**Manual 12-channel pipette, 30 to 300 µL**

**Who and why**
- Clinical and research labs fill 96-well plates by hand, row after row.
- They need one adjustable pipette that fills a row at once without tiring the thumb.

**Volume**
- 4,000 a year.

**Must fit**
- Twelve tips at 9 mm pitch.
- Universal 200/300 µL tips: mouth 5.20 mm, narrowing 0.07 mm per mm, seated 7 mm deep, collar 6.4 to 7.4 mm outside.

**Targets**
- Error within ±0.8% at 300 µL and ±2.5% at 30 µL, tested to ISO 8655.
- Set and read to 0.5 µL; whole range in 30 turns or fewer.
- The setting must not shift in use.
- Thumb travel up to 20 mm, including extra travel that clears the last drop.
- At most 20 N to deliver the volume and 40 N to clear the drop. The user feels the change: a step of 8 N or more.
- Tips go on with 120 N or less. The instrument bears 120 N, and 60 N on an end tip when users rock it.
- Tips come off one-handed with 34 N or less.
- Works at any angle of plate to hand, left or right.
- Fits a steriliser tray of 270 x 140 x 70 mm; 280 g or less.
- The end near the plate comes off for cleaning without tools.
- Service can recalibrate without dismantling the mechanism.

**Environment**
- Steam at 121 °C for 20 minutes, fully assembled. Wiped with 70% ethanol.

**Cost**
- Factory cost up to €140, with tooling spread over five years.

**Shop and suppliers**
- We make laboratory instruments: machining, plastics, assembly and a calibration room. Regular suppliers cover castings, sheet metal, extrusions, pressings, printed parts, springs, seals, fasteners, finishing and optics.

**Design reasoning**

## What the row of wells asks

Twelve channels at 9 mm span 99 mm between the outer cones. Each must move 300 µL, and at 30 µL the allowed error is 0.75 µL. The load cases are:

- mounting: 120 N, or 10 N a cone
- rocking: 60 N on an end cone, 49.5 mm off the axis
- thumb on the plunger: 40 N
- thumb on the ejector: 34 N
- steam at 121 °C, with every fit and spring in place.

## Main choices

| Question | Chosen | Alternative | Why it loses |
|---|---|---|---|
| Moving the air | Twelve pistons on one bar | One 17.5 mm piston and a manifold | One leaking tip upsets all twelve |
| Bore | 5.05 mm, 15 mm stroke | 4 mm | 300 / 12.6 = 24 mm, already past the 20 mm thumb limit |
| | | 7 mm | Leaves 2 mm between pistons; a 1 mm seal section on each takes nearly all of it |
| Setting the volume | Move the upper stop | Move the lower stop | At 30 µL it leaves 270 µL more air above the sample |
| Reading | Number wheels | Scale along the handle | 0.5 µL is 0.025 mm of stop travel |
| Stripping tips | Four at a time | All twelve | 12 x 6 + 4 = 76 N |

The mechanism stands on one axis above the head, so length is its main cost: 239 mm in a 270 mm tray. A hook over the finger carries the weight, so the hand need not squeeze.

## Stroke and the feel of the stop

A 5.05 mm piston displaces 20.03 µL per mm, so 15 mm gives 300.4 µL. A diameter error of 0.01 mm changes the volume by 0.4%, half the allowance at 300 µL. The pistons are therefore ground steel. Twelve weigh about 61 g, a quarter of the instrument, and the mass limit allows it.

One return spring in the neck lifts the bar. Its rate is 0.288 N/mm and it is compressed 26.65 mm at the top, which gives 7.7 N. Seal drag is estimated at 12 x 0.2 = 2.4 N. At the first stop the thumb feels 7.7 + 0.288 x 15 + 2.4 = 14.4 N, or about 13.5 N upright, where the weight of the moving parts helps.

There a collar on the plunger rod lands on a sprung seat. The seat's spring is compressed 11.5 mm at 0.92 N/mm, so the force jumps by 10.6 N. Another 3 mm expels 60 µL of air and ends on a solid step at about 28.6 N.

Seat, spring and step sit in one closed cartridge, screwed into the frame at 0.5 mm pitch. Turning it moves both stops together and leaves the preload alone. A key reaches ten notches behind the window plate, 1 µL apart, over ±10 µL.

## Setting, reading and holding a volume

The upper stop is the end of a hollow M6 x 0.5 screw. One turn is 0.5 mm, or 10 µL, so the range takes 27 turns. A 3 mm hexagon rod slides through the screw and turns it, and the same rod turns the units wheel. That wheel has 50 ticks of 0.2 µL, 0.94 mm apart on its 15 mm drum. Two carry pinions drive the tens and hundreds.

Two sprung pawls click into 50 serrations on the units wheel's hub. To turn, they must lift 0.3 mm. The lock ring brings flats to within 0.15 mm of their backs, so they cannot.

## Sealing twelve channels

Each piston runs in a 5 x 1 mm O-ring. The 6.82 mm gland leaves 0.885 mm for the 1 mm cord, a squeeze of 11.5%. More squeeze would add drag twelve times over, and the return spring must beat all of it. The piston heads float in the bar on rubber cushions, so each piston centres itself in its own seal.

## Getting tips on and off

The cone starts at 4.75 mm and widens 0.07 mm per mm. At 7 mm it is 5.24 mm in a 5.20 mm mouth. I estimate 8.6 N a tip to mount, 103 N for twelve, and 6 N to free one.

The ejector sleeve has a stepped end that meets the tips after 1.6, 2.3 and 3.0 mm. A tip is loose after 0.04 / 0.07 = 0.57 mm, before the next step lands 0.7 mm later. Each peak is then 4 x 6 + 4 N of springs = 28 N. The last step travels 4 mm past its tips' seated position.

## Turning the head without loosening it

The neck's 12.45 mm spigot turns in the frame's 12.5 mm bore over about 11 mm. Its flange lies between frame and coupling nut, and an O-ring gives the friction. The nut tightens on the grip, so the rubber does not turn it. Unscrewed by hand, it frees the head.

Rocking bends the neck where it is 7 mm outside and 4 mm inside: 60 x 49.5 / 30.1 = 99 MPa. Aluminium 6061-T6 yields near 275 MPa, but the groove's sharp corners and repeated rocking call for a radius and a fatigue sum.

## Materials and processes

At 4,000 a year a mould serves 20,000 instruments over five years. The cost aim favours moulding the complicated shapes and turning the small round ones. It also makes both chassis halves one moulding, and uses the piston seal again as the cushion.

| Pieces | Material | Process and what it asks |
|---|---|---|
| Grip and hook shells, top cover, ejector sleeve, sleeve cap, seal retainers, ejector button, coupling nut, lock ring | PP | Injection moulding: draft, even walls, slides for windows and catches |
| Chassis halves, push bar | PP-GF30 | Injection moulding |
| Frame, piston bar | PPS-GF40 | Injection moulding; frame reamed, tapped and drilled; bar moulded over the pushrod |
| Plunger button and cap, number wheels | PVDF | Injection moulding |
| Window plate, pane | PMP | Injection moulding |
| Cylinders, carry pinions, lock collet | PEEK | Injection moulding; no parting line on the tip cone |
| Volume nut, blow-out seat | PEEK | Turning |
| Pistons | stainless steel 316 | Cold heading, then grinding: 48,000 a year, and little metal is cut away |
| Rods, volume screw, stop ring, rod collar, calibration sleeve, spring plug | stainless steel 303 | Turning; hexagon broached, notches milled |
| Piston keeper; springs | stainless steel 304 | Laser cutting; coiling |
| Neck | aluminium 6061-T6 | Turning, milled flats, hard anodising |

O-rings, 1.7 mm tapping screws, the M2.5 screw and washer, and the 1.5 mm axle pin are bought.

## Order of assembly

1. Weld the empty shells.
2. Build the mechanism in the frame: volume screw and nut, wheels, collet, lock ring, rod, stop cartridge, push bar. Push it in from the top until it snaps.
3. Fit the top cover, buttons and window.
4. Thread the swivel ring, nut, sleeve cap and spring on the neck. Add the bar with its pistons, then the return spring.
5. Push each cylinder, with its seal, on to its piston. Close the chassis with eight screws and latch on the sleeve.
6. Screw head to handle, leak-test every channel, weigh water and calibrate.

## Check against the brief

| Target | Verdict |
|---|---|
| Fit to plate and tips | Met: 9 mm pitch, 0.04 mm of press at 7 mm; 6.1 mm ejector holes catch the smallest 6.4 mm collar |
| ±0.8% and ±2.5% | To be tested to ISO 8655; nominal 300.4 µL before calibration, bar tilt still open |
| 0.5 µL, 30 turns | Met: 0.2 µL, 27 turns |
| Setting holds | To be tested; the flats leave too little room to click |
| Thumb travel 20 mm | Met: 18 mm, 18.75 mm with dial and calibration both at their end stops |
| 20 N, 8 N step, 40 N | To be tested; worked out at 14.4, 10.6 and 28.6 N |
| Mount within 120 N | To be tested; estimate 103 N |
| Bear 120 N, and 60 N at one end | To be tested; neck at 99 MPa before notch and fatigue, plastic parts not proven; work out the chassis's grip on the neck |
| Eject within 34 N | To be tested; estimate 28 N, if the steps don't overlap |
| Any head angle | Met: the neck turns with no end stop |
| Tray, 280 g | Met: 239 x 124.6 x 61.8 mm, 247 g |
| Cleaning without tools | Met: hand nut and two latches |
| Recalibration | Met: through the window opening |
| Steam and ethanol | To be tested on whole instruments |
| €140 | Not costed; shared parts, moulding and headed pistons serve it, but parts, labour and tooling must be added up |

Weak spots to settle before release:

- The seal squeeze is low. A cord 0.08 mm thin in a 6.84 mm gland leaves under 3%, so the cord needs a closer tolerance and every channel needs a leak test.
- Tip or cone scatter of 0.01 mm shifts the seating depth by 0.14 mm, more than the 0.13 mm between a release and the next step. The twelve cones of a head must match closely, and the steps must be taller.
- The push bar presses the sleeve cap from one side, about 13 mm off the axis, so the sleeve may rub on the chassis. That drag must be worked out against the 6 N left to the ejection limit.
- The pushrod has about 0.025 mm of play in its 23.5 mm guide. An end piston can shift 0.025 x 49.5 / 23.5 = 0.053 mm, or 1.1 µL, over the 0.75 µL allowed at 30 µL. The guide must be longer or closer.

design.py (build123d, millimetres) builds the pieces and their assembly, and ends with product, the parts list, where each made piece names the folder of its shop programs. Its other words: bodies: what moves as one, the first standing still; joins: how the copies of a body hold; joints: a tree, each at 0 in the pose drawn; stops: copies that meet at the end of a range; couples: gears, screws, belts and cables; followers: pushed along until they touch; springs: their two ends; order: each copy with the way it comes from, and how far; show: about six seconds of the product at work; stands: false if it is held, hung or bolted down; pushed: stays until it is moved on; bends: pressed aside as the other moves; seat: steadied by a rider; yearly: how many are made in a year; spec: the ratings, loads, sizes and flows of such a product. Part 1 of 2:

FILE: design.py
"""Manual 12-channel pipette, 30 to 300 µL, set to 300 µL and unlocked. X runs from the cones' ends to the thumb button, +Z toward the finger hook."""
import math
from functools import cache

from build123d import *


AXIS_HEIGHT = 22
DRAFT = 0.6
SLOPE = math.tan(math.radians(DRAFT))
CUT = Mode.SUBTRACT

# Volume: 20 µL a millimetre, 10 µL a turn
CHANNELS, PITCH = 12, 9  # one row of an SBS 96-well plate
CHANNEL_Y = [PITCH * (k - (CHANNELS - 1) / 2) for k in range(CHANNELS)]
PISTON_D, STROKE, BLOW_OUT, LEAD, TURNS = 5.05, 15, 3, 0.5, 27
TRAVEL = STROKE + BLOW_OUT
EJECT, LOCK_ANGLE = 7, 60
OVERRUN, CALIBRATION, BAR_RISE = 0.25, 0.5, 0.5  # the screw past 30 and 300 µL, the first stop either way, the bar with the head off

# Channel
CONE_D, CONE_TAPER, CONE_L = 4.75, 0.07, 10  # tip cone 200, for universal 200 and 300 µL tips
SHOULDER_X, GLAND_X, GLAND_L, GLAND_D = 33, 35, 1, 6.82  # the gland, ±0.02, squeezes the seal 11.5% and holds it at both ends
BARREL = [(14.5, 3.35), (SHOULDER_X, 3.55)]
MOUTH_X, MOUTH_D, MOUTH_BORE, RETAINER_T = 37.6, 8.6, 7.1, 0.9
PISTON_L, PISTON_HEAD_D, PISTON_HEAD_T = 30.5, 6.8, 1.3

# Disposable 300 µL tip with the mouth and taper of tip 200; it seals on a land at its mouth, and the relieved bore below guides it
TIP_L, TIP_MOUTH, TIP_SEAT, TIP_LAND, TIP_RELIEF, TIP_COLLAR_D, TIP_COLLAR_L = 59, 5.2, 7, 0.5, 0.03, 6.6, 10
TIP_BODY = [(30, 3.6, 4.4), (TIP_L, 0.5, 1)]  # depth, bore, outside

# Chassis and drive
CHASSIS_X, CHASSIS_TOP, CHASSIS_W, CHASSIS_T, CHASSIS_WALL = 25, 80, 110.6, 7.3, 1.4
NIP = 0.02  # by which the screws close the chassis on cylinders and neck
SCREWS, SCREW_Z = [(28.9, 18), (28.9, 45), (76.3, 9), (76.3, 46)], 3.9
HEAD_SCREW_L, SHORT_SCREW_L, PILOT_D, CLEARANCE_D = 10, 6, 1.36, 1.9
BAR_X, BAR_W, BAR_T, BAR_FLOOR, BAR_BOSS = 64, 107, 11, 1.8, 8
CUSHION_T, KEEPER_T, KEEPER_HOLE = 0.8, 0.8, 5.4
POCKET_L = PISTON_HEAD_T + CUSHION_T
KEEPER_X, KEEPER_SCREWS = BAR_X - POCKET_L - KEEPER_T, [(PITCH * (2 * k - 5), 3.5 * (-1) ** k) for k in range(6)]
NECK_BORE, PUSHROD_D, KNURL_D, KNURL_L = 4, 3.95, 4.1, 6.8
PUSHROD_X, ROD_THREAD, ROD_SCREW_L, ROD_SCREW_HEAD, WASHER_T = BAR_X + BAR_BOSS - KNURL_L, (2.5, 0.45), 5, 1.4, 0.5
NECK_X, NECK_D, NECK_GROOVE_D, NECK_FLATS, NECK_FOOT = BAR_X + BAR_BOSS + BAR_RISE, 9.5, 7, 7.6, 4.5

# Swivel: the neck's spigot turns in the frame, and its flange lies on the coupling nut's lip
NECK_SHOULDER, NECK_FLANGE, NECK_FLANGE_R, NECK_TOP, SPRING_WELL_X, SPRING_WELL_D = 95.5, 99, 7.8, 114, 96, 6.5
FRAME_X, SWIVEL_BORE, SWIVEL_TOP, END_PLAY, RECESS_R, RECESS_L = 101, 12.5, 119, 0.15, 7.4, 0.65

# Ejector sleeve and its cap: sections are x, width, thickness, corner radius
NOSE, CREASE, RIM, WALL = (CONE_L, 110.5, 11.5, 2), (24.5, 114.2, 18.1, 3), (87.5, 117, 20.3, 3.5), 1.5
STEP, STEPS, CONE_HOLE = 0.7, [(8 * PITCH, 9.4), (4 * PITCH, 8)], 6.1
BULGE_X, COLLAR_R, CAP_TOP, COLLAR_TOP = 63.5, 13.7, 90, 97.5
SKIRT = (CHASSIS_TOP + 1, 116.7, 20.1, 3.5)
LATCH_X, LATCH_Y, LATCH_R, ARM_R, BARB = 71.5, 58.6, 3.2, 1.9, 0.8  # arm and barb

# Handle: rows are the back's x and z, the front's x and z, and half the width
NUT_X, NUT_L, SHELL_X, FLOOR_X = 96, 14.95, 111, 113
HANDLE = [(SHELL_X, -18.3, SHELL_X, 11.5, 11.7), (124, -18.7, 124, 11.9, 12.1), (137, -18.9, 137, 12, 12.3), (150, -19, 150, 12, 12.4),
          (163, -19, 163, 12, 12.4), (177, -18.9, 175, 12, 12.4), (191, -18.6, 186.5, 12.2, 12.4), (205, -18, 196.5, 13.7, 12.4),
          (218, -13, 202.5, 18.3, 12.6), (226, 0, 205, 24.5, 12.8), (229, 15, 204.3, 30, 12.8), (227, 30, 201.5, 35, 12.5),
          (221, 43, 198.5, 39.5, 12), (213, 55, 197, 45, 11.5)]
CROWN_AT, CROWN_R, CROWN_H, CROWN_TILT = (188, 0, 8.5), 33, 21.8, 17
COVER_T, COVER_SCREW_X, COVER_SCREW_Z, COVER_SEAT = 1.6, 209.4, 15.5, 208  # a screwed cover closes the hollow hook
BORE_R, BORE_BACK = 9.7, -6.5
HOOK_POCKET = [(191, 0, 8.5), (198, 3.3, 8.7), (203.5, 8, 8.8), (207, 13, 8.9), (211, 17, 9), (225, 18, 9.2)]  # x, centre z, radius
SEAM_X, SEAM_Z, LAP = 186.5, -11, 1.5
PLATE_X, PLATE_END, PLATE_W, LEDGE_Z, PLATE_Z, PLATE_R = 126, 178, 14.4, 10.3, 12.2, 20
WINDOW_X, WINDOW_L, WINDOW_W, PANE_T = 166, 17, 5.4, 0.8
CATCH_X, CATCH_W, CATCH_Z, CATCH_L = (140, 165.7), 10.4, 8.6, 15.4

# Volume setting
FRAME_R, FRAME_TOP, BULKHEAD_X, COUNTER_R = 9.5, 177.3, 155.5, 8.25
NUT_THREAD, SLEEVE_THREAD, VOLUME_THREAD = (17, 1), (12, LEAD), (6, LEAD)
VOLUME_NUT_X, VOLUME_NUT_D, VOLUME_NUT_L, VOLUME_NUT_FLATS, FLATS_L = 149.5, 11, 5, 9.6, 2
STOP_D, STOP_BORE, STOP_L, SCREW_BORE = 7.5, 5, 2.5, 3.6
SCREW_X = VOLUME_NUT_X - OVERRUN - STOP_L
SCREW_HEAD = STOP_L + VOLUME_NUT_L + TURNS * LEAD + 2 * OVERRUN
ROD_AF, SOCKET_AF, ROD_END_D, ROD_END_L, COLLAR_T, COLLAR_L = 3, 3.05, 2.5, 4, 1.5, 7.5
ROD_X, COLLAR_X = SCREW_X - ROD_END_L, SCREW_X - COLLAR_L
PUSHROD_TOP = COLLAR_X - ROD_SCREW_HEAD - WASHER_T

# Stops: a closed cartridge that screws into the frame, 10 µL a turn and 1 µL a notch
FIRST_STOP = SCREW_X - COLLAR_T - STROKE
SLEEVE_L, SLEEVE_D, SLEEVE_FLOOR, SLEEVE_BORES = 20, 11.1, 3.5, (6.8, 8.7, 9.5)
RING_GROOVE, FINE_END, TAPPED_TOP = (0.9, 2.9, 10), 9.5, 126.5  # the groove: from, to, diameter
SEAT_D, SEAT_BORE, SEAT_T = SLEEVE_BORES[2] - 0.15, 6.7, 2
PLUG_L, PLUG_HEAD, PLUG_BORE, NOTCHES, NOTCH_D, NOTCH_R = 5, 2, 7.9, 10, 1.5, 5.6
SLEEVE_X, SECOND_STOP = FIRST_STOP + PLUG_L - SLEEVE_L, SLEEVE_L - PLUG_L - SEAT_T - BLOW_OUT

# Counter, module 0.7: a tooth is (radius, half its width) at root, pitch circle and tip
WHEEL_X, WHEEL_PITCH, DRUM_R, DRUM_L, TOOTH_L, HUB_R, TICKS = 156.6, 5.9, 7.5, 3.6, 1.1, 5, 50
AXLE_X, AXLE_Z, AXLE_D, AXLE_HOLE = 157.1, -9.8, 1.5, 1.6
WHEEL_TOOTH, PINION_TOOTH = ((6, 0.58), (7, 0.48), (DRUM_R - 0.005, 0.24)), ((1.4, 0.3), (2.8, 0.48), (3.45, 0.2))
DRUM_TOP, HUB_L = TOOTH_L + DRUM_L, WHEEL_PITCH - 0.03
CARRY_NOTCH_L, LONG_TOOTH_L, HEXAGON_L = 1.2, 2.9, 5
PINION_X, COLLET_X, HUB_TOP = WHEEL_X + DRUM_TOP - 0.9, WHEEL_X + 3 * WHEEL_PITCH + 0.1, 197

# Lock: two pawls click in the units wheel's hub, once a tick, and two flats in the ring's bore turn behind them
FINGER_X, PAWL_X, PAWL_L, PAWL_R, PAWL_W = 185, 193, 3, 5.75, (6, 3)
CLICK_R, CLICK_DEPTH, PRELOAD = 4.65, 0.3, 0.1
JOURNAL_R, FLAT_R, NIB_R, NIB_AT, NIB_TOP, DETENT_ANGLE = 6.5, 5.9, 1.2, 5.55, 194, 120
FLANGE_T, SCREW_CIRCLE_R = 1.2, 10.2
COLLET_SCREWS = [(side * SCREW_CIRCLE_R * math.sqrt(0.5), -SCREW_CIRCLE_R * math.sqrt(0.5)) for side in (1, -1)]

# Controls
RING_X, RING_HEAD, RING_TOP, RING_R, TAB_TOP = FRAME_TOP + FLANGE_T, 201, 210.5, 9.5, 215
BUTTON_X, BUTTON_L, BUTTON_R, BUTTON_RIM, SOCKET_L, BUTTON_CAP_D = 220, 19, 9.2, 16.2, 11, 13
RING_LUG_W, RING_LUG_TOP = 2.4, 207.3
CAP_L, BEAD, BARB_GROOVE = 2.6, 0.3, (1.5, 0.8, 2.6)  # the groove: from the rod's end, width, diameter
PAD_TOP = [(210, -10), (208.5, -15.5), (205, -20), (199.5, -AXIS_HEIGHT - 0.5)]
PAD_UNDER = [(199.5, -19.8), (204, -18.3), (206.2, -14.5), (206.8, -10)]
BAR_IN, BAR_OUT, RAIL_Y, RAIL_Z, LUG_X, EJECTOR_SEAT, EJECTOR_Z = 13.8, 15.6, 2.6, -12.9, 147, 117, -10.9
TANG_X, TANG_TOP, TANG_W, TANG_Z, TANG_BARB_X, STEM_X = FRAME_TOP + EJECT, 207, 8, (-11.5, -14.7), 195, 192

# Springs: wire, outside diameter, active coils, free length, and the x of both seats
SPRINGS = {
    "Return spring": (0.6, 5.8, 28, 68, SPRING_WELL_X, PUSHROD_TOP),
    "Blow-out spring": (0.7, 8.4, 5, 21, SLEEVE_X + SLEEVE_FLOOR, FIRST_STOP - SEAT_T),
    "Sleeve spring": (0.6, 13, 4, 24, CHASSIS_TOP, NECK_SHOULDER - WALL),
    "Ejector spring": (0.4, 4.6, 20, 40, EJECTOR_SEAT, LUG_X),
}


def across(x):
    """The plane square to the pipette's axis at x; its own x and y are Y and Z."""
    return Plane.YZ.offset(x)


def turned(*outline, mode=Mode.ADD, at=Pos()):
    """Revolves an outline of (x, radius) about the X axis."""
    with BuildSketch() as section:
        Polygon(*outline, align=None)
    return add_solid(at * revolve(section.sketch, Axis.X, mode=Mode.PRIVATE), mode)


def bush(outside, bore, length):
    turned((0, bore / 2), (0, outside / 2), (length, outside / 2), (length, bore / 2))


def add_solid(solid, mode):
    return solid if mode == Mode.PRIVATE else add(solid, mode=mode)


def block(x, y, z, mode=Mode.ADD):
    """A block between the pairs x and y that rises from z[0] to z[1] with draft."""
    faces = []
    for level in z:
        lean = 2 * SLOPE * abs(level - z[0])
        with BuildSketch(Plane.XY.offset(level)) as section:
            with Locations((sum(x) / 2, sum(y) / 2)):
                Rectangle(x[1] - x[0] - lean, y[1] - y[0] - lean)
        faces.append(section.sketch)
    return loft(faces, ruled=True, mode=mode)


def plain_hole(x, depth, y, z, d=PILOT_D, mode=CUT):
    """A plain hole along X."""
    turned((x, 0), (x, d / 2), (x + depth, d / 2), (x + depth, 0), at=Pos(0, y, z), mode=mode)


def hexagon(af, x0, x1, mode=Mode.ADD):
    with BuildSketch(across(x0)) as section:
        RegularPolygon(af / 2, 6, major_radius=False)
    extrude(section.sketch, x1 - x0, mode=mode)


def flats(af, x0, x1):
    with Locations(*(((x0 + x1) / 2, 0, side * (af / 2 + 1)) for side in (1, -1))):
        Box(x1 - x0, af, 2, mode=CUT)


def rounded(*sections, inset=0, mode=Mode.ADD):
    """A ruled body through rounded rectangles (x, width, thickness, radius)."""
    faces = []
    for x, width, thickness, radius in sections:
        with BuildSketch(across(x)) as section:
            RectangleRounded(width - 2 * inset, thickness - 2 * inset, radius - inset)
        faces.append(section.sketch)
    return loft(faces, ruled=True, mode=mode)


def oval(*sections, mode=Mode.ADD):
    """A ruled body through slot shapes (x, back centre z, front centre z, radius)."""
    faces = []
    for x, back, front, radius in sections:
        with BuildSketch(across(x)) as section:
            with Locations((0, (back + front) / 2)):
                SlotCenterToCenter(front - back, 2 * radius, rotation=90)
        faces.append(section.sketch)
    return loft(faces, ruled=True, mode=mode)


def sideways(sketch, mode=Mode.ADD):
    """Extrudes a side view, drawn in x and z, right across the handle."""
    return extrude(Plane.XZ.offset(-30) * sketch, 60, dir=(0, -1, 0), mode=mode)


# ---- Head

def make_cylinder():
    cone = lambda x: (x, (CONE_D + CONE_TAPER * x) / 2)
    with BuildPart() as cylinder:
        turned((0, 0.85), (0, 2.1), cone(0.4), cone(12.5), *BARREL, (SHOULDER_X, MOUTH_D / 2 - 0.05), (MOUTH_X, MOUTH_D / 2), (MOUTH_X, MOUTH_BORE / 2),
               (GLAND_X + GLAND_L + 0.2, MOUTH_BORE / 2), (GLAND_X + GLAND_L - 0.15, GLAND_D / 2), (GLAND_X, GLAND_D / 2), (GLAND_X, 2.82), (15, 2.63), (13, 1.5))
    return cylinder.part


def make_seal_retainer():
    nose, r, bore = GLAND_X + GLAND_L - MOUTH_X, MOUTH_BORE / 2 + 0.04, PISTON_D / 2 + 0.12
    with BuildPart() as retainer:  # its nose is pressed into the cylinder, down to the seal
        turned((nose, bore), (nose, r - 0.3), (nose + 0.4, r), (0, r), (0, MOUTH_D / 2), (RETAINER_T, MOUTH_D / 2), (RETAINER_T, bore))
    return retainer.part


def piston_outline(radius=PISTON_D / 2):
    neck, head = PISTON_L - PISTON_HEAD_T, PISTON_HEAD_D / 2
    return [(0, 0), (0, radius - 0.3), (0.7, radius), (neck, radius), (neck, head), (PISTON_L - 0.3, head), (PISTON_L, head - 0.3), (PISTON_L, 0)]


def make_piston():
    with BuildPart() as piston:
        turned(*piston_outline())
    return piston.part


def make_piston_bar():
    pocket, top = PISTON_HEAD_D + 0.6, BAR_BOSS - 1
    with BuildPart() as bar:  # moulded over the pushrod's knurl
        with BuildSketch(across(-POCKET_L)):
            Rectangle(BAR_W, BAR_T)
        extrude(amount=POCKET_L + top, taper=DRAFT)
        with BuildSketch(across(top)):
            Rectangle(BAR_W + 2, BAR_T - 2.8)
        extrude(amount=BAR_FLOOR - top, taper=DRAFT, mode=CUT)
        with BuildSketch(across(-POCKET_L)):
            with GridLocations(PITCH, 0, CHANNELS, 1):
                Circle(pocket / 2)
            with GridLocations(CHANNELS * PITCH, 0, 2, 1):
                Rectangle(PITCH, pocket)
        extrude(amount=POCKET_L, mode=CUT)
        turned((1, 0), (1, 4.6), (BAR_BOSS, 4.5), (BAR_BOSS, 0))
        with Locations(across(BAR_BOSS)):
            Hole(KNURL_D / 2, KNURL_L)
        for y, z in KEEPER_SCREWS:
            turned((1, 0), (1, 1.85), (4.6, 1.8), (4.6, 0), at=Pos(0, y, z))
            plain_hole(-POCKET_L, SHORT_SCREW_L - KEEPER_T + 0.5, y, z)
    return bar.part


def make_piston_keeper():
    with BuildPart() as keeper:  # through their cushions it holds the pistons' heads against the bar, free to centre in their seals
        with BuildSketch(across(0)):
            Rectangle(BAR_W, BAR_T)
            with GridLocations(PITCH, 0, CHANNELS, 1):
                Circle(KEEPER_HOLE / 2, mode=CUT)
            with Locations(*KEEPER_SCREWS):
                Circle(CLEARANCE_D / 2, mode=CUT)
        extrude(amount=KEEPER_T)
    return keeper.part


def make_pushrod():
    length, r, (major, pitch) = PUSHROD_TOP - PUSHROD_X, PUSHROD_D / 2, ROD_THREAD
    tapped, core = length - ROD_SCREW_L - 0.5, (major - pitch) / 2
    with BuildPart() as rod:  # the thicker end is knurled; a screw and washer in the other carry the return spring
        turned((0, 0), (0, KNURL_D / 2), (KNURL_L, KNURL_D / 2), (KNURL_L, r), (length - 0.15, r), (length, r - 0.15), (length, major / 2),
               (tapped, major / 2), (tapped, core), (tapped - 1.4, core), (tapped - 2, 0))
    return rod.part


def neck_outline():
    top, shoulder, flange, face, groove, well = (x - NECK_X for x in (NECK_TOP, NECK_SHOULDER, NECK_FLANGE, FRAME_X - END_PLAY, CHASSIS_TOP, SPRING_WELL_X))
    r, spigot = NECK_D / 2, (SWIVEL_BORE - 0.05) / 2
    return [(0, NECK_BORE / 2), (0, r), (NECK_FOOT, r), (NECK_FOOT, NECK_GROOVE_D / 2), (groove, NECK_GROOVE_D / 2), (groove, r), (shoulder, r),
            (shoulder, 5.5), (flange, 5.5), (flange, NECK_FLANGE_R), (face, NECK_FLANGE_R), (face, spigot), (top - 0.5, spigot), (top, spigot - 0.3),
            (top, SPRING_WELL_D / 2), (well, SPRING_WELL_D / 2), (well, NECK_BORE / 2)]


def make_neck():
    with BuildPart() as neck:  # reamed: it is the pushrod's guide bush; hard anodising takes up half the play of bore and spigot
        turned(*neck_outline())
        flats(NECK_FLATS, 0, NECK_FOOT)
    return neck.part


def make_chassis():
    """One half; the other is the same moulding turned over."""
    y, floor, foot, rim = CHASSIS_W / 2, CHASSIS_T - WALL, NECK_X + NECK_FOOT, MOUTH_X + RETAINER_T
    with BuildPart() as chassis:
        block((CHASSIS_X, CHASSIS_TOP), (-y, y), (0, CHASSIS_T))
        fillet(chassis.edges().group_by(Axis.Z)[-1].sort_by(SortBy.LENGTH)[:2], 1.6)
        block((CHASSIS_X + CHASSIS_WALL, CHASSIS_TOP - CHASSIS_WALL), (1.25 - y, y - 1.25), (0, floor), mode=CUT)
        for x in ((SHOULDER_X - 1.6, SHOULDER_X + 2 * NIP), (rim - 2 * NIP, rim + 1.8)):  # the draft of these ribs wedges the cylinders' flanges
            block(x, (0.8 - y, y - 0.8), (floor, 0))
        block((foot, CHASSIS_TOP - 0.5), (-9, 9), (floor, 0))
        block((NECK_X + 0.1, NECK_X + 2.2), (-9, 9), (floor, 0))
        block((NECK_X + 1, foot + 1), (-4, 4), (floor, NECK_FLATS / 2 + 0.03))
        for x, side in SCREWS:
            for y_boss, end in zip((side, -side), (2.2, 1.4) if x < SHOULDER_X else (0, 0)):  # between cylinders, a boss joins wall and rib, which take the clamp
                with Locations((x, y_boss, end)):
                    Cone(2.65, 2.75, floor - end, align=(Align.CENTER, Align.CENTER, Align.MIN))
            with Locations((x, side, CHASSIS_T)):
                CounterBoreHole(CLEARANCE_D / 2, 1.75, CHASSIS_T - SCREW_Z, CHASSIS_T)
            with Locations((x, -side, 0)):
                Cylinder(PILOT_D / 2, HEAD_SCREW_L - SCREW_Z + 0.5, align=(Align.CENTER, Align.CENTER, Align.MIN), mode=CUT)
        for channel in CHANNEL_Y:
            turned((BARREL[0][0], 0), *((x, r - NIP) for x, r in BARREL), (GLAND_X, BARREL[1][1]), (GLAND_X, 3), (rim + 3, 3), (rim + 3, 0), at=Pos(0, channel), mode=CUT)
        with BuildSketch(across(NECK_X)):  # the neck is gripped at its foot and in its groove
            Circle(NECK_D / 2 - NIP)
            Rectangle(NECK_D, NECK_FLATS + 0.06, mode=Mode.INTERSECT)
        extrude(amount=3, mode=CUT)
        plain_hole(foot - 1, 5, 0, 0, NECK_GROOVE_D - 2 * NIP)
    return chassis.part


def bulge(inset=0, mode=Mode.ADD):
    """The bullet on both faces of the sleeve."""
    start, low = BULGE_X + inset, 9 - inset
    with BuildSketch() as section:
        with BuildLine():
            nose = RadiusArc((start, low), (BULGE_X + 9, COLLAR_R - 0.9 - inset), 13 - inset)
            Polyline(nose @ 1, (RIM[0], COLLAR_R - inset), (RIM[0], 0), (start, 0), nose @ 0)
        make_face()
    return revolve(section.sketch, Axis.X, mode=mode)


def sleeve_room(inset, mode):
    return rounded((NOSE[0] + inset, NOSE[1] + 0.24 * inset, NOSE[2] + 0.4 * inset, NOSE[3]), (CREASE[0] + 0.2 * inset, *CREASE[1:]), RIM, inset=inset, mode=mode)


def make_ejector_sleeve():
    with BuildPart() as sleeve:
        rounded(NOSE, CREASE, RIM)
        bulge()
        for k, (width, thickness) in enumerate(STEPS):  # the steps strip the tips four at a time
            with BuildSketch(across(NOSE[0] - k * STEP)):
                RectangleRounded(width, thickness, 2)
            extrude(amount=-STEP)
        for side in (1, -1):
            turned((LATCH_X, 0), (LATCH_X, LATCH_R - 0.45), (LATCH_X + 2, LATCH_R - 0.15), (RIM[0], LATCH_R), (RIM[0], 0), at=Pos(0, side * LATCH_Y))
            with BuildSketch(Plane((CREASE[0], side * (CREASE[1] / 2 - 0.35), 0), (1, side * 0.02, 0), (-0.02, side, 0))):
                with Locations((15.5, 0)):
                    SlotOverall(53, 5)
            extrude(amount=3, taper=-30, mode=CUT)
        sleeve_room(WALL, CUT)
        bulge(WALL, CUT)
        for side in (1, -1):  # tunnels for the cap's latches
            turned((LATCH_X, 0), (LATCH_X, ARM_R + 0.05), (RIM[0], ARM_R + 0.2), (RIM[0], 0), at=Pos(0, side * LATCH_Y), mode=CUT)
            with BuildSketch(across(RIM[0])):
                with Locations((side * (LATCH_Y - 1.5), 0)):
                    Rectangle(3, 2 * ARM_R + 0.3)
            extrude(amount=LATCH_X - RIM[0], taper=DRAFT, mode=CUT)
        with BuildSketch(across(0)):
            with GridLocations(PITCH, 0, CHANNELS, 1):
                Circle(CONE_HOLE / 2)
        extrude(amount=NOSE[0] + 2 * WALL, mode=CUT)
    return sleeve.part


def make_sleeve_cap():
    x, lip = RIM[0], CHASSIS_TOP + EJECT
    with BuildPart() as cap:
        rounded(RIM, (CAP_TOP, *RIM[1:]))
        fillet(cap.edges().group_by(Axis.X)[-1], 1.4)
        rounded(SKIRT, RIM, inset=WALL + 0.05)  # the skirt stiffens the cap between the latches
        rounded((SKIRT[0], RIM[1] + 0.2, RIM[2] + 0.4, RIM[3] + 0.1), (CAP_TOP - WALL, *RIM[1:]), inset=WALL + 1.1, mode=CUT)
        turned((x, 0), (x, COLLAR_R), (COLLAR_TOP - 0.3, COLLAR_R - 0.2), (COLLAR_TOP, COLLAR_R - 0.5), (COLLAR_TOP, 11.1), (NECK_SHOULDER, 11), (NECK_SHOULDER, 0))
        turned((SKIRT[0], 0), (SKIRT[0], COLLAR_R - WALL + 0.1), (NECK_SHOULDER - WALL, COLLAR_R - WALL - 0.2), (NECK_SHOULDER - WALL, NECK_D / 2 + 0.1),
               (COLLAR_TOP, NECK_D / 2 + 0.1), (COLLAR_TOP, 0), mode=CUT)
        with BuildSketch(across(lip)):  # these ribs land on the chassis
            with GridLocations(40, 0, 2, 1):
                Rectangle(1, RIM[2] - 4)
        extrude(amount=CAP_TOP - 1 - lip)
        with BuildPart():  # the latch; pressing its nose in frees the sleeve
            turned((LATCH_X - 1, 0), (LATCH_X - 1, ARM_R), (x, ARM_R + 0.1), (x, 0), at=Pos(0, LATCH_Y))
            with BuildSketch(Pos(0, LATCH_Y + BARB)):
                with Locations((LATCH_X - 0.25, 0)):
                    Ellipse(3.2, ARM_R)
                    Rectangle(4, 4, align=(Align.MAX, Align.MIN), mode=Mode.INTERSECT)
            revolve(axis=Axis((0, LATCH_Y + BARB, 0), (1, 0, 0)))
            split(bisect_by=Plane((x, LATCH_Y + 0.25, 0), z_dir=(SLOPE, 1, 0)))
            with BuildPart():  # a rib behind the arm
                with BuildSketch(across(x)):
                    with Locations((LATCH_Y - 1, 0)):
                        Rectangle(3.4, 3.3)
                extrude(amount=LATCH_X - x, taper=DRAFT)
                split(bisect_by=Plane((LATCH_X, LATCH_Y + 0.5, 0), z_dir=(0.27, 1, 0)))
            with BuildPart():  # the ear at the arm's root
                turned((x, 0), (x, LATCH_R), (CAP_TOP, LATCH_R), (CAP_TOP + 1.2, LATCH_R + 0.5), (CAP_TOP + 1.7, LATCH_R + 0.5), (CAP_TOP + 1.7, 0), at=Pos(0, LATCH_Y))
                split(bisect_by=Plane((x, LATCH_Y + 0.25, 0), z_dir=(0, 1, 0)))
            with Locations((x, LATCH_Y + 0.25, 0)):
                Box(CAP_TOP - x, 1.8, 2 * LATCH_R - 0.1, align=(Align.MIN, Align.MAX, Align.CENTER))
            mirror(about=Plane.XZ)
    return cap.part


def make_coupling_nut():
    length, r, seat = NUT_L, NUT_THREAD[0] / 2, NECK_FLANGE - NUT_X
    with BuildPart() as nut:  # tightens on the shell's floor; only the neck's smooth flange turns on its lip
        with BuildSketch():
            with BuildLine():
                side = ThreePointArc((0, 9.9), (7, 11.1), (length - 0.5, 11.7))
                Polyline(side @ 1, (length, 11.4), (length, 9.4), (length - 2, 9.35), (length - 2, r), (seat + 1, r), (seat + 1, NECK_FLANGE_R + 0.15),
                         (seat, NECK_FLANGE_R + 0.13), (seat, 5.6), (0, 5.6), side @ 0)
            make_face()
        revolve(axis=Axis.X)
        for k in range(12):
            with Locations(Rot(30 * k + 15, 0, 0) * Pos(7, 14.5) * Rot(0, 0, 8)):
                Cylinder(4, 20, rotation=(0, 90, 0), mode=CUT)
    return nut.part


# ---- Handle

@cache
def handle_body():
    """The grip and its hook: full oval sections that fan out round the finger."""
    turns = [(-math.cos(math.pi * k / 16), round(math.sin(math.pi * k / 16), 9)) for k in range(17)]
    grid = [[Vector(xb + xf, 0, zb + zf) / 2 + Vector((xf - xb) * c / 2, half * s, (zf - zb) * c / 2) / (abs(c) ** 2.5 + s ** 2.5) ** 0.4 for c, s in turns]
            for xb, zb, xf, zf, half in HANDLE]
    side = Face.make_surface_from_array_of_points(grid, tol=0.001)
    sides = [side, side.mirror(Plane.XZ)]
    ends = Wire.combine([edge for face in sides for edge in face.edges() if abs((edge @ 0.5).Y) > 1])
    return Solid(Shell(sides + [Face(end) for end in ends])).fix()


def crown(inset=0, mode=Mode.INTERSECT):
    """All that lies under the handle's domed top."""
    with BuildSketch(mode=Mode.PRIVATE) as section:
        Ellipse(CROWN_H - inset, CROWN_R - inset)
        split(bisect_by=Plane.XZ)
    with BuildPart(mode=Mode.PRIVATE) as under:
        add(Pos(CROWN_AT) * Rot(0, CROWN_TILT, 0) * Rot(170, 0, 0) * revolve(section.sketch, Axis.X, mode=Mode.PRIVATE))
        with Locations((SEAM_X - 1, 0, 0)):
            Box(100, 40, 50, align=(Align.MAX, Align.CENTER, Align.CENTER))
    return add_solid(under.part, mode)


def bore(grow=0, start=SHELL_X - 1, mode=CUT):
    return oval(*((x, BORE_BACK, 0, BORE_R + 0.009 * (x - SHELL_X) + grow) for x in (start, HOOK_POCKET[-1][0])), mode=mode)


def hook_pocket(mode=CUT):
    """The hollow of the hook, round the boss for the cover's screw."""
    with BuildPart(mode=Mode.PRIVATE) as pocket:
        oval(*((x, -3, front, radius) for x, front, radius in HOOK_POCKET))
        turned((COVER_SEAT - 10, 0), (COVER_SEAT - 10, 1.95), (COVER_SEAT, 1.8), (COVER_SEAT, 0), at=Pos(0, 0, COVER_SCREW_Z), mode=CUT)
        oval(*((x, COVER_SCREW_Z, COVER_SCREW_Z + 10, radius) for x, radius in ((COVER_SEAT - 10, 0.7), (COVER_SEAT, 0.55))), mode=CUT)
        plain_hole(COVER_SCREW_X, -SHORT_SCREW_L - 0.5, 0, COVER_SCREW_Z, mode=Mode.ADD)
    return add_solid(pocket.part, mode)


def grip_side(inset=0, start=SHELL_X - 10):
    """The side view of all that lies on the grip's side of the seam."""
    with BuildSketch(mode=Mode.PRIVATE) as side:
        with BuildLine():
            curve = Spline((SEAM_X - inset, 6), (SEAM_X - 6 - inset, SEAM_Z + 3.2 + inset), (SEAM_X - 22, SEAM_Z + inset), tangents=((0, -1), (-1, 0)))
            Polyline(curve @ 1, (start, SEAM_Z + inset), (start, 20), (SEAM_X - inset, 20), curve @ 0)
        make_face()
    return side.sketch


def plate_plan(z, grow=0):
    with BuildSketch(Plane.XY.offset(z)) as plan:
        with Locations(((PLATE_X + PLATE_END) / 2, 0)):
            RectangleRounded(PLATE_END - PLATE_X + 2 * grow, PLATE_W + 2 * grow, 6.5 + grow)
    return plan.sketch


def window_plan(grow):
    with BuildSketch(Plane.XY.offset(LEDGE_Z)) as plan:
        with Locations((WINDOW_X, 0)):
            SlotOverall(WINDOW_L + 2 * grow, WINDOW_W + 2 * grow)
    return plan.sketch


@cache
def plate_seat():
    """The opening for the window plate, with a ledge along each side."""
    with BuildPart() as seat:
        extrude(plate_plan(5, 0.1), 30)
        with Locations(*(((PLATE_X + PLATE_END) / 2, side * (CATCH_W / 2 + 2), LEDGE_Z) for side in (1, -1))):
            Box(60, 4, 10, align=(Align.CENTER, Align.CENTER, Align.MAX), mode=CUT)
    return seat.part


@cache
def grip_outside():
    with BuildPart() as grip:
        add(handle_body())
        sideways(grip_side(), Mode.INTERSECT)
        for side in (1, -1):  # draft on the bottom face
            split(bisect_by=Plane((SHELL_X + 0.02, 0, 0), z_dir=(1, side * 1.3 * SLOPE, 0)))
    return grip.part


def lap(play):
    """The lip by which the hook shell reaches under the grip's top edge."""
    with BuildPart(mode=Mode.PRIVATE) as lip:
        bore(0.8 + play, SEAM_X - 6 - play, mode=Mode.ADD)
        sideways(grip_side(LAP + play), CUT)
    return lip.part


def catch_z(x):
    return CATCH_Z + SLOPE * (x - CATCH_X[0])


@cache
def grip_room():
    with BuildPart() as room:
        bore(mode=Mode.ADD)
        with BuildSketch(across(CATCH_X[0] - 3)):  # square shoulders for the window plate's catches
            Rectangle(CATCH_W + 1.2, catch_z(CATCH_X[0] - 3), align=(Align.CENTER, Align.MIN))
        extrude(amount=SEAM_X - CATCH_X[0] + 3, taper=-DRAFT)
        with BuildSketch(across(SHELL_X - 1)):  # squares the edge at the seam
            with Locations((0, SEAM_Z)):
                Rectangle(18.1, 6)
        extrude(amount=SEAM_X - SHELL_X, taper=-DRAFT)
        add(lap(0.05))
        turned((SHELL_X - 2, 8.65), (SHELL_X - 2, 10.7), (FLOOR_X, 10.7), (FLOOR_X, 8.65), mode=CUT)
    return room.part


def make_grip_shell():
    with BuildPart() as grip:
        add(grip_outside())
        add(grip_room(), mode=CUT)
        add(plate_seat(), mode=CUT)
    return grip.part


@cache
def hook_outside():
    with BuildPart() as hook:
        add(handle_body())
        crown(COVER_T)
        with BuildPart(mode=CUT):
            sideways(grip_side())
            add(lap(0), mode=CUT)
    return hook.part


def make_hook_shell():
    with BuildPart() as hook:
        add(hook_outside())
        bore()
        hook_pocket()
    return hook.part


def stem_plan(x, grow=0):
    """The ejector button's stem, which slides in the back of the bore."""
    with BuildSketch(across(x)) as plan:
        with Locations((0, BORE_BACK)):
            Circle(10.1 + grow)
        with Locations((0, -10.1 + grow)):
            Rectangle(13 + 2 * grow, 10, align=(Align.CENTER, Align.MAX), mode=Mode.INTERSECT)
    return plan.sketch


def sector(radius, half_angle, apex=0):
    """A wedge about +Z, for a sketch across the axis."""
    side = 20 * math.tan(math.radians(half_angle))
    Polygon((0, apex), (side, apex + 20), (-side, apex + 20), align=None)
    Circle(radius, mode=Mode.INTERSECT)


def make_top_cover():
    with BuildPart() as cover:
        add(handle_body())
        crown()
        crown(COVER_T, CUT)
        with BuildPart():
            bore(-0.05, mode=Mode.ADD)  # two tongues locate it in the shell
            oval((195, BORE_BACK, 0, BORE_R - 0.3), (HOOK_POCKET[-1][0], BORE_BACK, 0, BORE_R - 0.6), mode=CUT)
            with BuildSketch(mode=Mode.PRIVATE) as side:
                Polygon((196.5, -10), (210, -10.3), (210, -5.2), (196.5, -5.5), align=None)
            sideways(side.sketch, Mode.INTERSECT)
            with BuildSketch(across(TAB_TOP)):  # the rim for the lock ring's lug
                sector(RING_R + 1.9, 50)
            extrude(amount=RING_LUG_TOP - 1.8 - TAB_TOP)
            turned((COVER_SEAT, 0), (COVER_SEAT, 2.9), (TAB_TOP, 3.1), (TAB_TOP, 0), at=Pos(0, 0, COVER_SCREW_Z))
            crown(COVER_T / 2)
        with BuildSketch(across(RING_LUG_TOP + 0.2)):  # this notch holds the lug down and ends its swing
            sector(RING_R + 2.6, LOCK_ANGLE / 2, -RING_LUG_W / 2 / math.sin(math.radians(LOCK_ANGLE / 2)))
        extrude(amount=-3, mode=CUT)
        with BuildSketch(across(RING_X)):
            Circle(RING_R + 0.35)
            with Locations((0, -9)):
                Rectangle(8, 4)
        extrude(amount=40, mode=CUT)
        extrude(stem_plan(RING_X, 0.35), 40, mode=CUT)
        with Locations(across(COVER_SCREW_X + 3).location * Pos(0, COVER_SCREW_Z)):
            CounterBoreHole(CLEARANCE_D / 2, 1.75, 3, 6)
    return cover.part


def make_window_plate():
    with BuildPart() as plate:
        extrude(plate_plan(LEDGE_Z), 3)
        with Locations((WINDOW_X, 0, PLATE_Z - PLATE_R)):
            Cylinder(PLATE_R, 100, rotation=(0, 90, 0), mode=Mode.INTERSECT)
        extrude(window_plan(0), 3, mode=CUT)
        extrude(window_plan(1.05), PANE_T, mode=CUT)
        with Locations((PLATE_X, 0, PLATE_Z)):  # notch to prise it out
            Cylinder(1.5, 6, mode=CUT)
        for x in CATCH_X:  # each barb sits in the middle of a rail that springs aside
            y, catch = CATCH_W / 2 - 0.05, catch_z(x) - 0.12
            with BuildSketch(Plane.XZ.offset(-y)):
                with Locations((x, LEDGE_Z)):
                    Rectangle(CATCH_L, LEDGE_Z - catch + 1.1, align=(Align.CENTER, Align.MAX))
                    Rectangle(CATCH_L - 2.6, 1, align=(Align.CENTER, Align.MAX), mode=CUT)
            extrude(amount=0.7)
            with BuildSketch(across(x - 1.5)):
                Polygon((y, catch - 1.1), (y + 0.4, catch - 0.2), (y + 0.4, catch), (y, catch), align=None)
            extrude(amount=3)
        mirror(about=Plane.XZ)
    return plate.part


def make_window_pane():
    with BuildPart() as pane:
        extrude(window_plan(1), PANE_T)
    return pane.part


def frame_cores():
    """The frame's lower and upper bores as moulded; the lower ends in the volume nut's seat, with its two flats."""
    seat, top, thrust = VOLUME_NUT_D / 2 - 0.05, VOLUME_NUT_X + VOLUME_NUT_L, WHEEL_X + TOOTH_L - 0.03
    mouth, r = FRAME_X + RECESS_L, SWIVEL_BORE / 2
    with BuildPart(mode=Mode.PRIVATE) as lower:
        turned((FRAME_X, 0), (FRAME_X, RECESS_R), (mouth, RECESS_R), (mouth, r + 0.25), (mouth + 0.9, r - 0.15), (SWIVEL_TOP, 5.82),
               (top, seat), (top, 3.75), (BULKHEAD_X, 3.75), (BULKHEAD_X, 0))
        flats(VOLUME_NUT_FLATS, top - FLATS_L, top)
    upper = turned((BULKHEAD_X, 0), (BULKHEAD_X, HUB_R + 0.1), (thrust, HUB_R + 0.1), (thrust, DRUM_R + 0.2), (COLLET_X, DRUM_R + 0.45), (COLLET_X, COUNTER_R),
                   (FRAME_TOP, COUNTER_R + 0.04), (FRAME_TOP, 0), mode=Mode.PRIVATE)
    return lower.part, upper


def frame_moulding():
    r, stop = NUT_THREAD[0] / 2, LUG_X + 3
    with BuildPart() as frame:
        turned((FRAME_X, 0), (FRAME_X, r), (SHELL_X - 1.5, r), (SHELL_X - 0.55, r + 0.5), (SHELL_X - 0.35, r + 0.5), (SHELL_X + 0.05, r + 0.05), (FLOOR_X, r + 0.05),
               (FLOOR_X, FRAME_R), (FLOOR_X + 1.5, FRAME_R), (FLOOR_X + 3, 8), (stop, 7.7), (BULKHEAD_X + 1, FRAME_R), (FRAME_TOP, FRAME_R), (FRAME_TOP, 0))
        turned((FRAME_TOP - 3, 0), (FRAME_TOP - 3, FRAME_R), (FRAME_TOP - 1.5, 10.2), (FRAME_TOP, 10.2), (FRAME_TOP, 0))  # centres it in the shell
        split(bisect_by=Plane.XY.offset(FRAME_R + 0.05), keep=Keep.BOTTOM)
        block((FLOOR_X, stop + 1.5), (-RAIL_Y - 1.3, RAIL_Y + 1.3), (-5, RAIL_Z))  # the ejector spring's channel
        block((EJECTOR_SEAT, stop), (-RAIL_Y, RAIL_Y), (RAIL_Z, -8.2), mode=CUT)
        block((BULKHEAD_X, FRAME_TOP), (-2.2, 2.2), (-7, 0.6 - BAR_IN))  # lugs for the axle; the upper one stops the push bar
        block((PINION_X - 0.1, PINION_X + 2 * WHEEL_PITCH + 0.13), (-4, 4), (-BAR_IN, -5), mode=CUT)
        block((FLOOR_X, FLOOR_X + 3), (0.1 - BORE_R, BORE_R - 0.1), (0, -8.3))  # this block and the screw bosses key it in the shell's oval bore
        for y, z in COLLET_SCREWS:
            block((FRAME_TOP - 6.2, FRAME_TOP), sorted((0.72 * y, 1.37 * y)), (0, z - 1.9))
            with Locations(across(FRAME_TOP).location * Pos(y, z)):
                Hole(PILOT_D / 2, SHORT_SCREW_L - FLANGE_T + 0.5)
        block((WHEEL_X + TOOTH_L, COLLET_X - 0.5), (-5.9, 5.9), (11, 4), mode=CUT)
        block((FIRST_STOP + PLUG_L - 1.5, FIRST_STOP + PLUG_L + PLUG_HEAD + 1.5), (-3.5, 3.5), (9, 3), mode=CUT)  # under the window plate, for the calibration key
        add(frame_cores(), mode=CUT)
    return frame.part


def make_frame():
    with BuildPart() as frame:  # reamed for the neck, tapped for the calibration sleeve, drilled for the axle
        add(frame_moulding())
        plain_hole(FRAME_X, SWIVEL_TOP - FRAME_X, 0, 0, SWIVEL_BORE)
        plain_hole(FRAME_X, TAPPED_TOP - FRAME_X, 0, 0, SLEEVE_THREAD[0])
        plain_hole(AXLE_X, FRAME_TOP - AXLE_X, 0, AXLE_Z, AXLE_HOLE)
    return frame.part


def make_volume_nut():
    with BuildPart() as nut:
        bush(VOLUME_NUT_D, VOLUME_THREAD[0], VOLUME_NUT_L)
        chamfer(nut.edges().filter_by(GeomType.CIRCLE).group_by(SortBy.RADIUS)[-1], 0.3)
        flats(VOLUME_NUT_FLATS, VOLUME_NUT_L - FLATS_L, VOLUME_NUT_L)
    return nut.part


def screw_outline():
    r, end, top = VOLUME_THREAD[0] / 2, STOP_BORE / 2 + 0.015, SCREW_HEAD + 5
    return [(0, 0), (0, end - 0.1), (0.25, end), (STOP_L, end), (STOP_L, r - 0.2), (STOP_L + 0.2, r), (SCREW_HEAD - 1, r), (SCREW_HEAD - 1, 2.65),
            (SCREW_HEAD, 2.65), (SCREW_HEAD, 3.5), (top, 3.5), (top, 0)]


def make_volume_screw():
    with BuildPart() as screw:
        turned(*screw_outline())
        turned((0, 0), (0, SCREW_BORE / 2), (SCREW_HEAD - 2, SCREW_BORE / 2), (SCREW_HEAD - 1.35, 0), mode=CUT)
        hexagon(SOCKET_AF, 0, SCREW_HEAD + 5, CUT)
    return screw.part


def make_stop_ring():
    with BuildPart() as ring:
        bush(STOP_D, STOP_BORE, STOP_L)
    return ring.part


def rod_end():
    r = ROD_END_D / 2 + 0.03
    return [(0, 0), (0, r - 0.2), (0.3, r), (ROD_END_L, r), (ROD_END_L, 0)]


def make_plunger_rod():
    length, (back, width, d) = BUTTON_X + SOCKET_L - ROD_X, BARB_GROOVE
    with BuildPart() as rod:  # the round end is knurled; the groove's edge is a barb in the button
        hexagon(ROD_AF, ROD_END_L, length)
        turned(*rod_end())
        turned((length - back, d / 2), (length - back, 2), (length - back - width, 2), (length - back - width, d / 2), mode=CUT)
        turned((length, d / 2), (length, 2), (length - 1, 2), mode=CUT)
    return rod.part


def collar_outline():
    flange, r = COLLAR_L - COLLAR_T, STOP_D / 2
    return [(0, 0), (0, 2.45), (0.3, 2.75), (flange, 2.75), (flange, r), (COLLAR_L, r), (COLLAR_L, 0)]


def make_rod_collar():
    top, r = COLLAR_L, ROD_END_D / 2
    with BuildPart() as collar:
        turned(*collar_outline())
        turned((top, 0), (top, r), (top - ROD_END_L - 1.5, r), (top - ROD_END_L - 2.3, 0), mode=CUT)
    return collar.part


def make_blow_out_seat():
    with BuildPart() as seat:
        bush(SEAT_D, SEAT_BORE, SEAT_T)
    return seat.part


def make_calibration_sleeve():
    r, (start, end, root), (way, well, seat) = SLEEVE_THREAD[0] / 2, RING_GROOVE, (d / 2 for d in SLEEVE_BORES)
    with BuildPart() as sleeve:  # the step in its bore is the second stop; an O-ring in its groove keeps the calibration
        turned((0, way), (0, r), (FINE_END, r), (FINE_END + 0.45, SLEEVE_D / 2), (SLEEVE_L, SLEEVE_D / 2), (SLEEVE_L, seat), (SECOND_STOP, seat), (SECOND_STOP, well),
               (SLEEVE_FLOOR, well), (SLEEVE_FLOOR, way))
        turned((start, root / 2), (start, r), (end, r), (end, root / 2), mode=CUT)
    return sleeve.part


def plug_outline():
    r, bore, top = SLEEVE_BORES[2] / 2 + 0.015, PLUG_BORE / 2, PLUG_L + PLUG_HEAD
    return [(0, bore), (0, r - 0.1), (0.4, r), (PLUG_L, r), (PLUG_L, SLEEVE_D / 2), (top, SLEEVE_D / 2), (top, bore + 0.3), (top - 0.3, bore)]


def make_spring_plug():
    with BuildPart() as plug:  # pressed into the sleeve up to its head, whose notches take the calibration key
        turned(*plug_outline())
        with BuildSketch(across(PLUG_L)):
            with PolarLocations(NOTCH_R, NOTCHES):
                Circle(NOTCH_D / 2)
        extrude(amount=PLUG_HEAD, mode=CUT)
    return plug.part


def teeth(shape, hub, angles, x0, x1):
    """A hub with teeth at angles that count from -Z."""
    with BuildSketch(across(x0)) as section:
        with BuildSketch(mode=Mode.PRIVATE) as tooth:
            with BuildLine():
                left, right = (ThreePointArc(*((r, side * w) for r, w in shape)) for side in (1, -1))
                Line(left @ 0, right @ 0)
                Line(left @ 1, right @ 1)
            make_face()
        Circle(hub)
        with Locations(*(Rot(0, 0, angle - 90) for angle in angles)):
            add(tooth.sketch)
    extrude(section.sketch, x1 - x0)


def drum(ticks):
    """A digit drum with its ticks, and the notch and two teeth that make the carry."""
    turned((TOOTH_L, 0), (TOOTH_L, DRUM_R - 0.04), (DRUM_TOP - CARRY_NOTCH_L, DRUM_R), (DRUM_TOP, DRUM_R), (DRUM_TOP, 5.8), (HUB_L, 5.8), (HUB_L, 0))
    with BuildSketch(across(TOOTH_L)) as marks:
        with PolarLocations(DRUM_R, ticks, 90):
            Rectangle(0.4, 0.3)
    extrude(marks.sketch, 1.2, mode=CUT)
    teeth(WHEEL_TOOTH, 6.15, (9, 27), DRUM_TOP, DRUM_TOP + TOOTH_L)
    with BuildSketch(across(DRUM_TOP - CARRY_NOTCH_L)) as notch:
        Polygon((6.2, -0.4), (7.6, -0.95), (7.6, 0.95), (6.2, 0.4), align=None, rotation=18 - 90)
    extrude(notch.sketch, CARRY_NOTCH_L, mode=CUT)


def clicks(tip, mode=Mode.ADD):
    """The hub's serration, with a groove at +Y and -Y."""
    corners = [Vector(tip - CLICK_DEPTH * (k % 2 == 0), 0).rotate(Axis.Z, 180 * k / TICKS) for k in range(2 * TICKS)]
    Polygon(*corners, align=None, mode=mode)


def make_units_wheel():
    ceiling, top = COLLET_X - WHEEL_X, HUB_TOP - WHEEL_X
    with BuildPart() as wheel:  # a tick is 0.2 µL
        drum(TICKS)
        turned((-0.7, 0), (-0.7, HUB_R), (HUB_L, HUB_R), (top, CLICK_R + 0.02), (top, 0))
        turned((-0.7, 0), (-0.7, 3.9), (ceiling, 3.7), (top - HEXAGON_L - 1, 3.2), (top - HEXAGON_L + 1, 0), mode=CUT)
        hexagon(SOCKET_AF, top - HEXAGON_L - 1, top, CUT)
        turned((TOOTH_L, HUB_R), (TOOTH_L, 6.3), (DRUM_TOP - 1.8, 6.2), (DRUM_TOP - 1.8, HUB_R + 0.1), mode=CUT)
        with BuildSketch(across(top)):
            Circle(HUB_R)
            clicks(CLICK_R, CUT)
        extrude(amount=PAWL_X - 0.5 - HUB_TOP, mode=CUT)
    return wheel.part


def make_digit_wheel():
    with BuildPart() as wheel:
        drum(10)
        teeth(WHEEL_TOOTH, 6.15, range(9, 360, 18), 0, TOOTH_L)
        turned((0, 0), (0, HUB_R + 0.1), (WHEEL_PITCH, HUB_R + 0.04), (WHEEL_PITCH, 0), mode=CUT)
    return wheel.part


def make_carry_pinion():
    with BuildPart() as pinion:  # the four long teeth ride on the drum between carries
        teeth(PINION_TOOTH, 1.6, range(45, 360, 90), 0, LONG_TOOTH_L)
        teeth(PINION_TOOTH, 1.85, range(0, 360, 90), CARRY_NOTCH_L, LONG_TOOTH_L)
        turned((0, 0), (0, 1.6), (LONG_TOOTH_L, 1.6), (HUB_L, 1.56), (HUB_L, 0))
        turned((0, 0), (0, AXLE_D / 2 + 0.07), (WHEEL_PITCH, AXLE_D / 2 + 0.07), (WHEEL_PITCH, 0), mode=CUT)
    return pinion.part

def collet_bore():
    return [(0, HUB_R), (PAWL_X - COLLET_X, CLICK_R + 0.17)]


def pawl_sides(mode=Mode.INTERSECT):
    """The pawls widen toward their roots, to bear a forced dial."""
    root, tip = FINGER_X - COLLET_X, PAWL_X + PAWL_L - COLLET_X
    with BuildSketch(mode=Mode.PRIVATE) as side:
        Polygon((root, -PAWL_W[0] / 2), (tip, -PAWL_W[1] / 2), (tip, PAWL_W[1] / 2), (root, PAWL_W[0] / 2), align=None)
    return sideways(side.sketch, mode)


def make_lock_collet():
    flange, root, pawl, nib = (x - COLLET_X for x in (FRAME_TOP, FINGER_X, PAWL_X, NIB_TOP))
    tip, r = pawl + PAWL_L, JOURNAL_R - 0.07
    with BuildPart() as collet:  # pawls and nibs are drawn as moulded, into what they press on
        turned((root, 0), (root, PAWL_R + 0.15), (tip, PAWL_R), (tip, 0))
        pawl_sides()
        turned((0, 0), (0, COUNTER_R - 0.06), (flange, COUNTER_R - 0.02), (flange, SCREW_CIRCLE_R - 0.1), (flange + FLANGE_T, SCREW_CIRCLE_R - 0.1),
               (flange + FLANGE_T, JOURNAL_R), (root, r), (root, 0))
        turned((0, 0), *collet_bore(), (pawl, 0), mode=CUT)
        with BuildSketch(across(pawl)):  # three teeth on each pawl
            Circle(collet_bore()[1][1])
            Rectangle(12, 1.7, mode=CUT)
            clicks(CLICK_R - PRELOAD)
        extrude(amount=PAWL_L, mode=CUT)
        with BuildPart():  # two fingers whose nibs hold the ring open or locked
            turned((root, 0), (root, r), (nib, r - 0.1), (nib, 0))
            with BuildSketch(across(root)):
                Rectangle(16, 4.2, rotation=DETENT_ANGLE)
            extrude(amount=nib - root, taper=DRAFT, mode=Mode.INTERSECT)
            for angle in (DETENT_ANGLE, DETENT_ANGLE + 180):
                turned((nib - 2, 0), (nib - 2, NIB_R), (nib - 0.8, NIB_R), (nib, 0.7), (nib, 0), at=Rot(angle, 0, 0) * Pos(0, NIB_AT))
            turned((root, 0), (root, r - 1.25), (nib, r - 1.15), (nib, 0), mode=CUT)
        with BuildSketch(across(flange)):  # the flange also shuts the axle in
            with Locations(*COLLET_SCREWS):
                Circle(CLEARANCE_D / 2)
        extrude(amount=FLANGE_T, mode=CUT)
    return collet.part


def make_lock_ring():
    pawl, ceiling, head, top = (x - RING_X for x in (PAWL_X, HUB_TOP + 0.5, RING_HEAD, RING_TOP))
    with BuildPart() as ring:
        turned((0, JOURNAL_R + 0.1), (0, 8.1), (head, 8.35), (head, RING_R), (top - 0.6, RING_R - 0.1), (top, RING_R - 0.6), (top, 7.7), (head + 3.5, 7.6), (head + 1.5, 5.7),
               (head - 2, 5.6), (head - 2, 4.3), (ceiling, 4.3), (ceiling, JOURNAL_R - 0.1))
        with BuildSketch(across(ceiling)):  # the flats that block the pawls
            Circle(JOURNAL_R + 0.5)
            Rectangle(2 * FLAT_R, 20, rotation=LOCK_ANGLE, mode=CUT)
        extrude(amount=pawl - ceiling)
        for angle in (0, LOCK_ANGLE, 180, 180 + LOCK_ANGLE):  # grooves for the nibs
            turned((0, 0), (0, NIB_R + 0.05), (ceiling, NIB_R - PRELOAD - 0.05), (ceiling, 0), at=Rot(DETENT_ANGLE + angle, 0, 0) * Pos(0, NIB_AT), mode=CUT)
        with BuildSketch(across(top - 2.5)):  # grip
            with PolarLocations(RING_R + 0.2, 17, -120, 255):
                Circle(0.6)
        extrude(amount=3, mode=CUT)
        with BuildPart():  # the thumb tab
            turned((top - 1, 7.7), (top - 1, RING_R - 0.15), (TAB_TOP - RING_X, RING_R - 0.2), (TAB_TOP - RING_X, 8))
            with BuildSketch(mode=Mode.PRIVATE) as side:
                Polygon((top - 1, -4.5), (top + 0.3, -4), (TAB_TOP - RING_X + 0.2, 3), (TAB_TOP - RING_X + 0.2, 4.5), (top - 1, 4.8), align=None)
            extrude(Plane.XZ * side.sketch, 15, dir=(0, -1, 0), mode=Mode.INTERSECT)
        with BuildSketch(across(head)):  # the lug in the cover's notch
            with PolarLocations(RING_R + 0.3, 1, 90 + LOCK_ANGLE / 2):
                Rectangle(3.6, RING_LUG_W + 0.09)
        extrude(amount=RING_LUG_TOP - RING_HEAD, taper=DRAFT)
    return ring.part


def make_plunger_button():
    r = BUTTON_CAP_D / 2
    with BuildPart() as button:
        with BuildSketch():
            with BuildLine():
                stem = Line((0, 3.4), (9, 3.8))
                flare = Spline(stem @ 1, (11.8, 5), (13.7, 7.6), (BUTTON_RIM, BUTTON_R), tangents=(stem % 1, (1, 0)))
                rim = TangentArc(flare @ 1, (BUTTON_L, r + 0.3), tangent=(1, 0))
                Polyline(rim @ 1, (BUTTON_L, r), (BUTTON_L - 1.6, r), (BUTTON_L - 1.6, r + BEAD), (BUTTON_L - CAP_L, r + BEAD), (BUTTON_L - CAP_L, r - 0.9), (14.6, r - 1), (SOCKET_L + 1.4, 2.6), (SOCKET_L + 1.4, 0), (0, 0), stem @ 0)
            make_face()
        revolve(axis=Axis.X)
        hexagon(ROD_AF - 0.09, 0, SOCKET_L, CUT)
    return button.part


def make_button_cap():
    r = BUTTON_CAP_D / 2
    with BuildPart() as cap:
        turned((0, r - 1), (0, r - 0.1), (0.6, r + BEAD), (CAP_L - 1.65, r + BEAD), (CAP_L - 1.65, r - 0.02), (CAP_L, r - 0.02), (CAP_L, 0), (1.3, 0), (1.3, r - 1.05))
    return cap.part


def arc_strip(inner, outer, width, x0, x1):
    with BuildSketch(across(x0)) as section:
        Circle(outer)
        Circle(inner, mode=CUT)
        Rectangle(width, 20, align=(Align.CENTER, Align.MAX), mode=Mode.INTERSECT)
    extrude(section.sketch, x1 - x0)


def tang(grow=0, mode=Mode.ADD):
    with BuildSketch(across(TANG_X)) as section:
        with Locations((0, sum(TANG_Z) / 2)):
            Rectangle(TANG_W + 2 * grow, TANG_Z[0] - TANG_Z[1] + 2 * grow)
    extrude(section.sketch, TANG_TOP - TANG_X, taper=DRAFT, mode=mode)
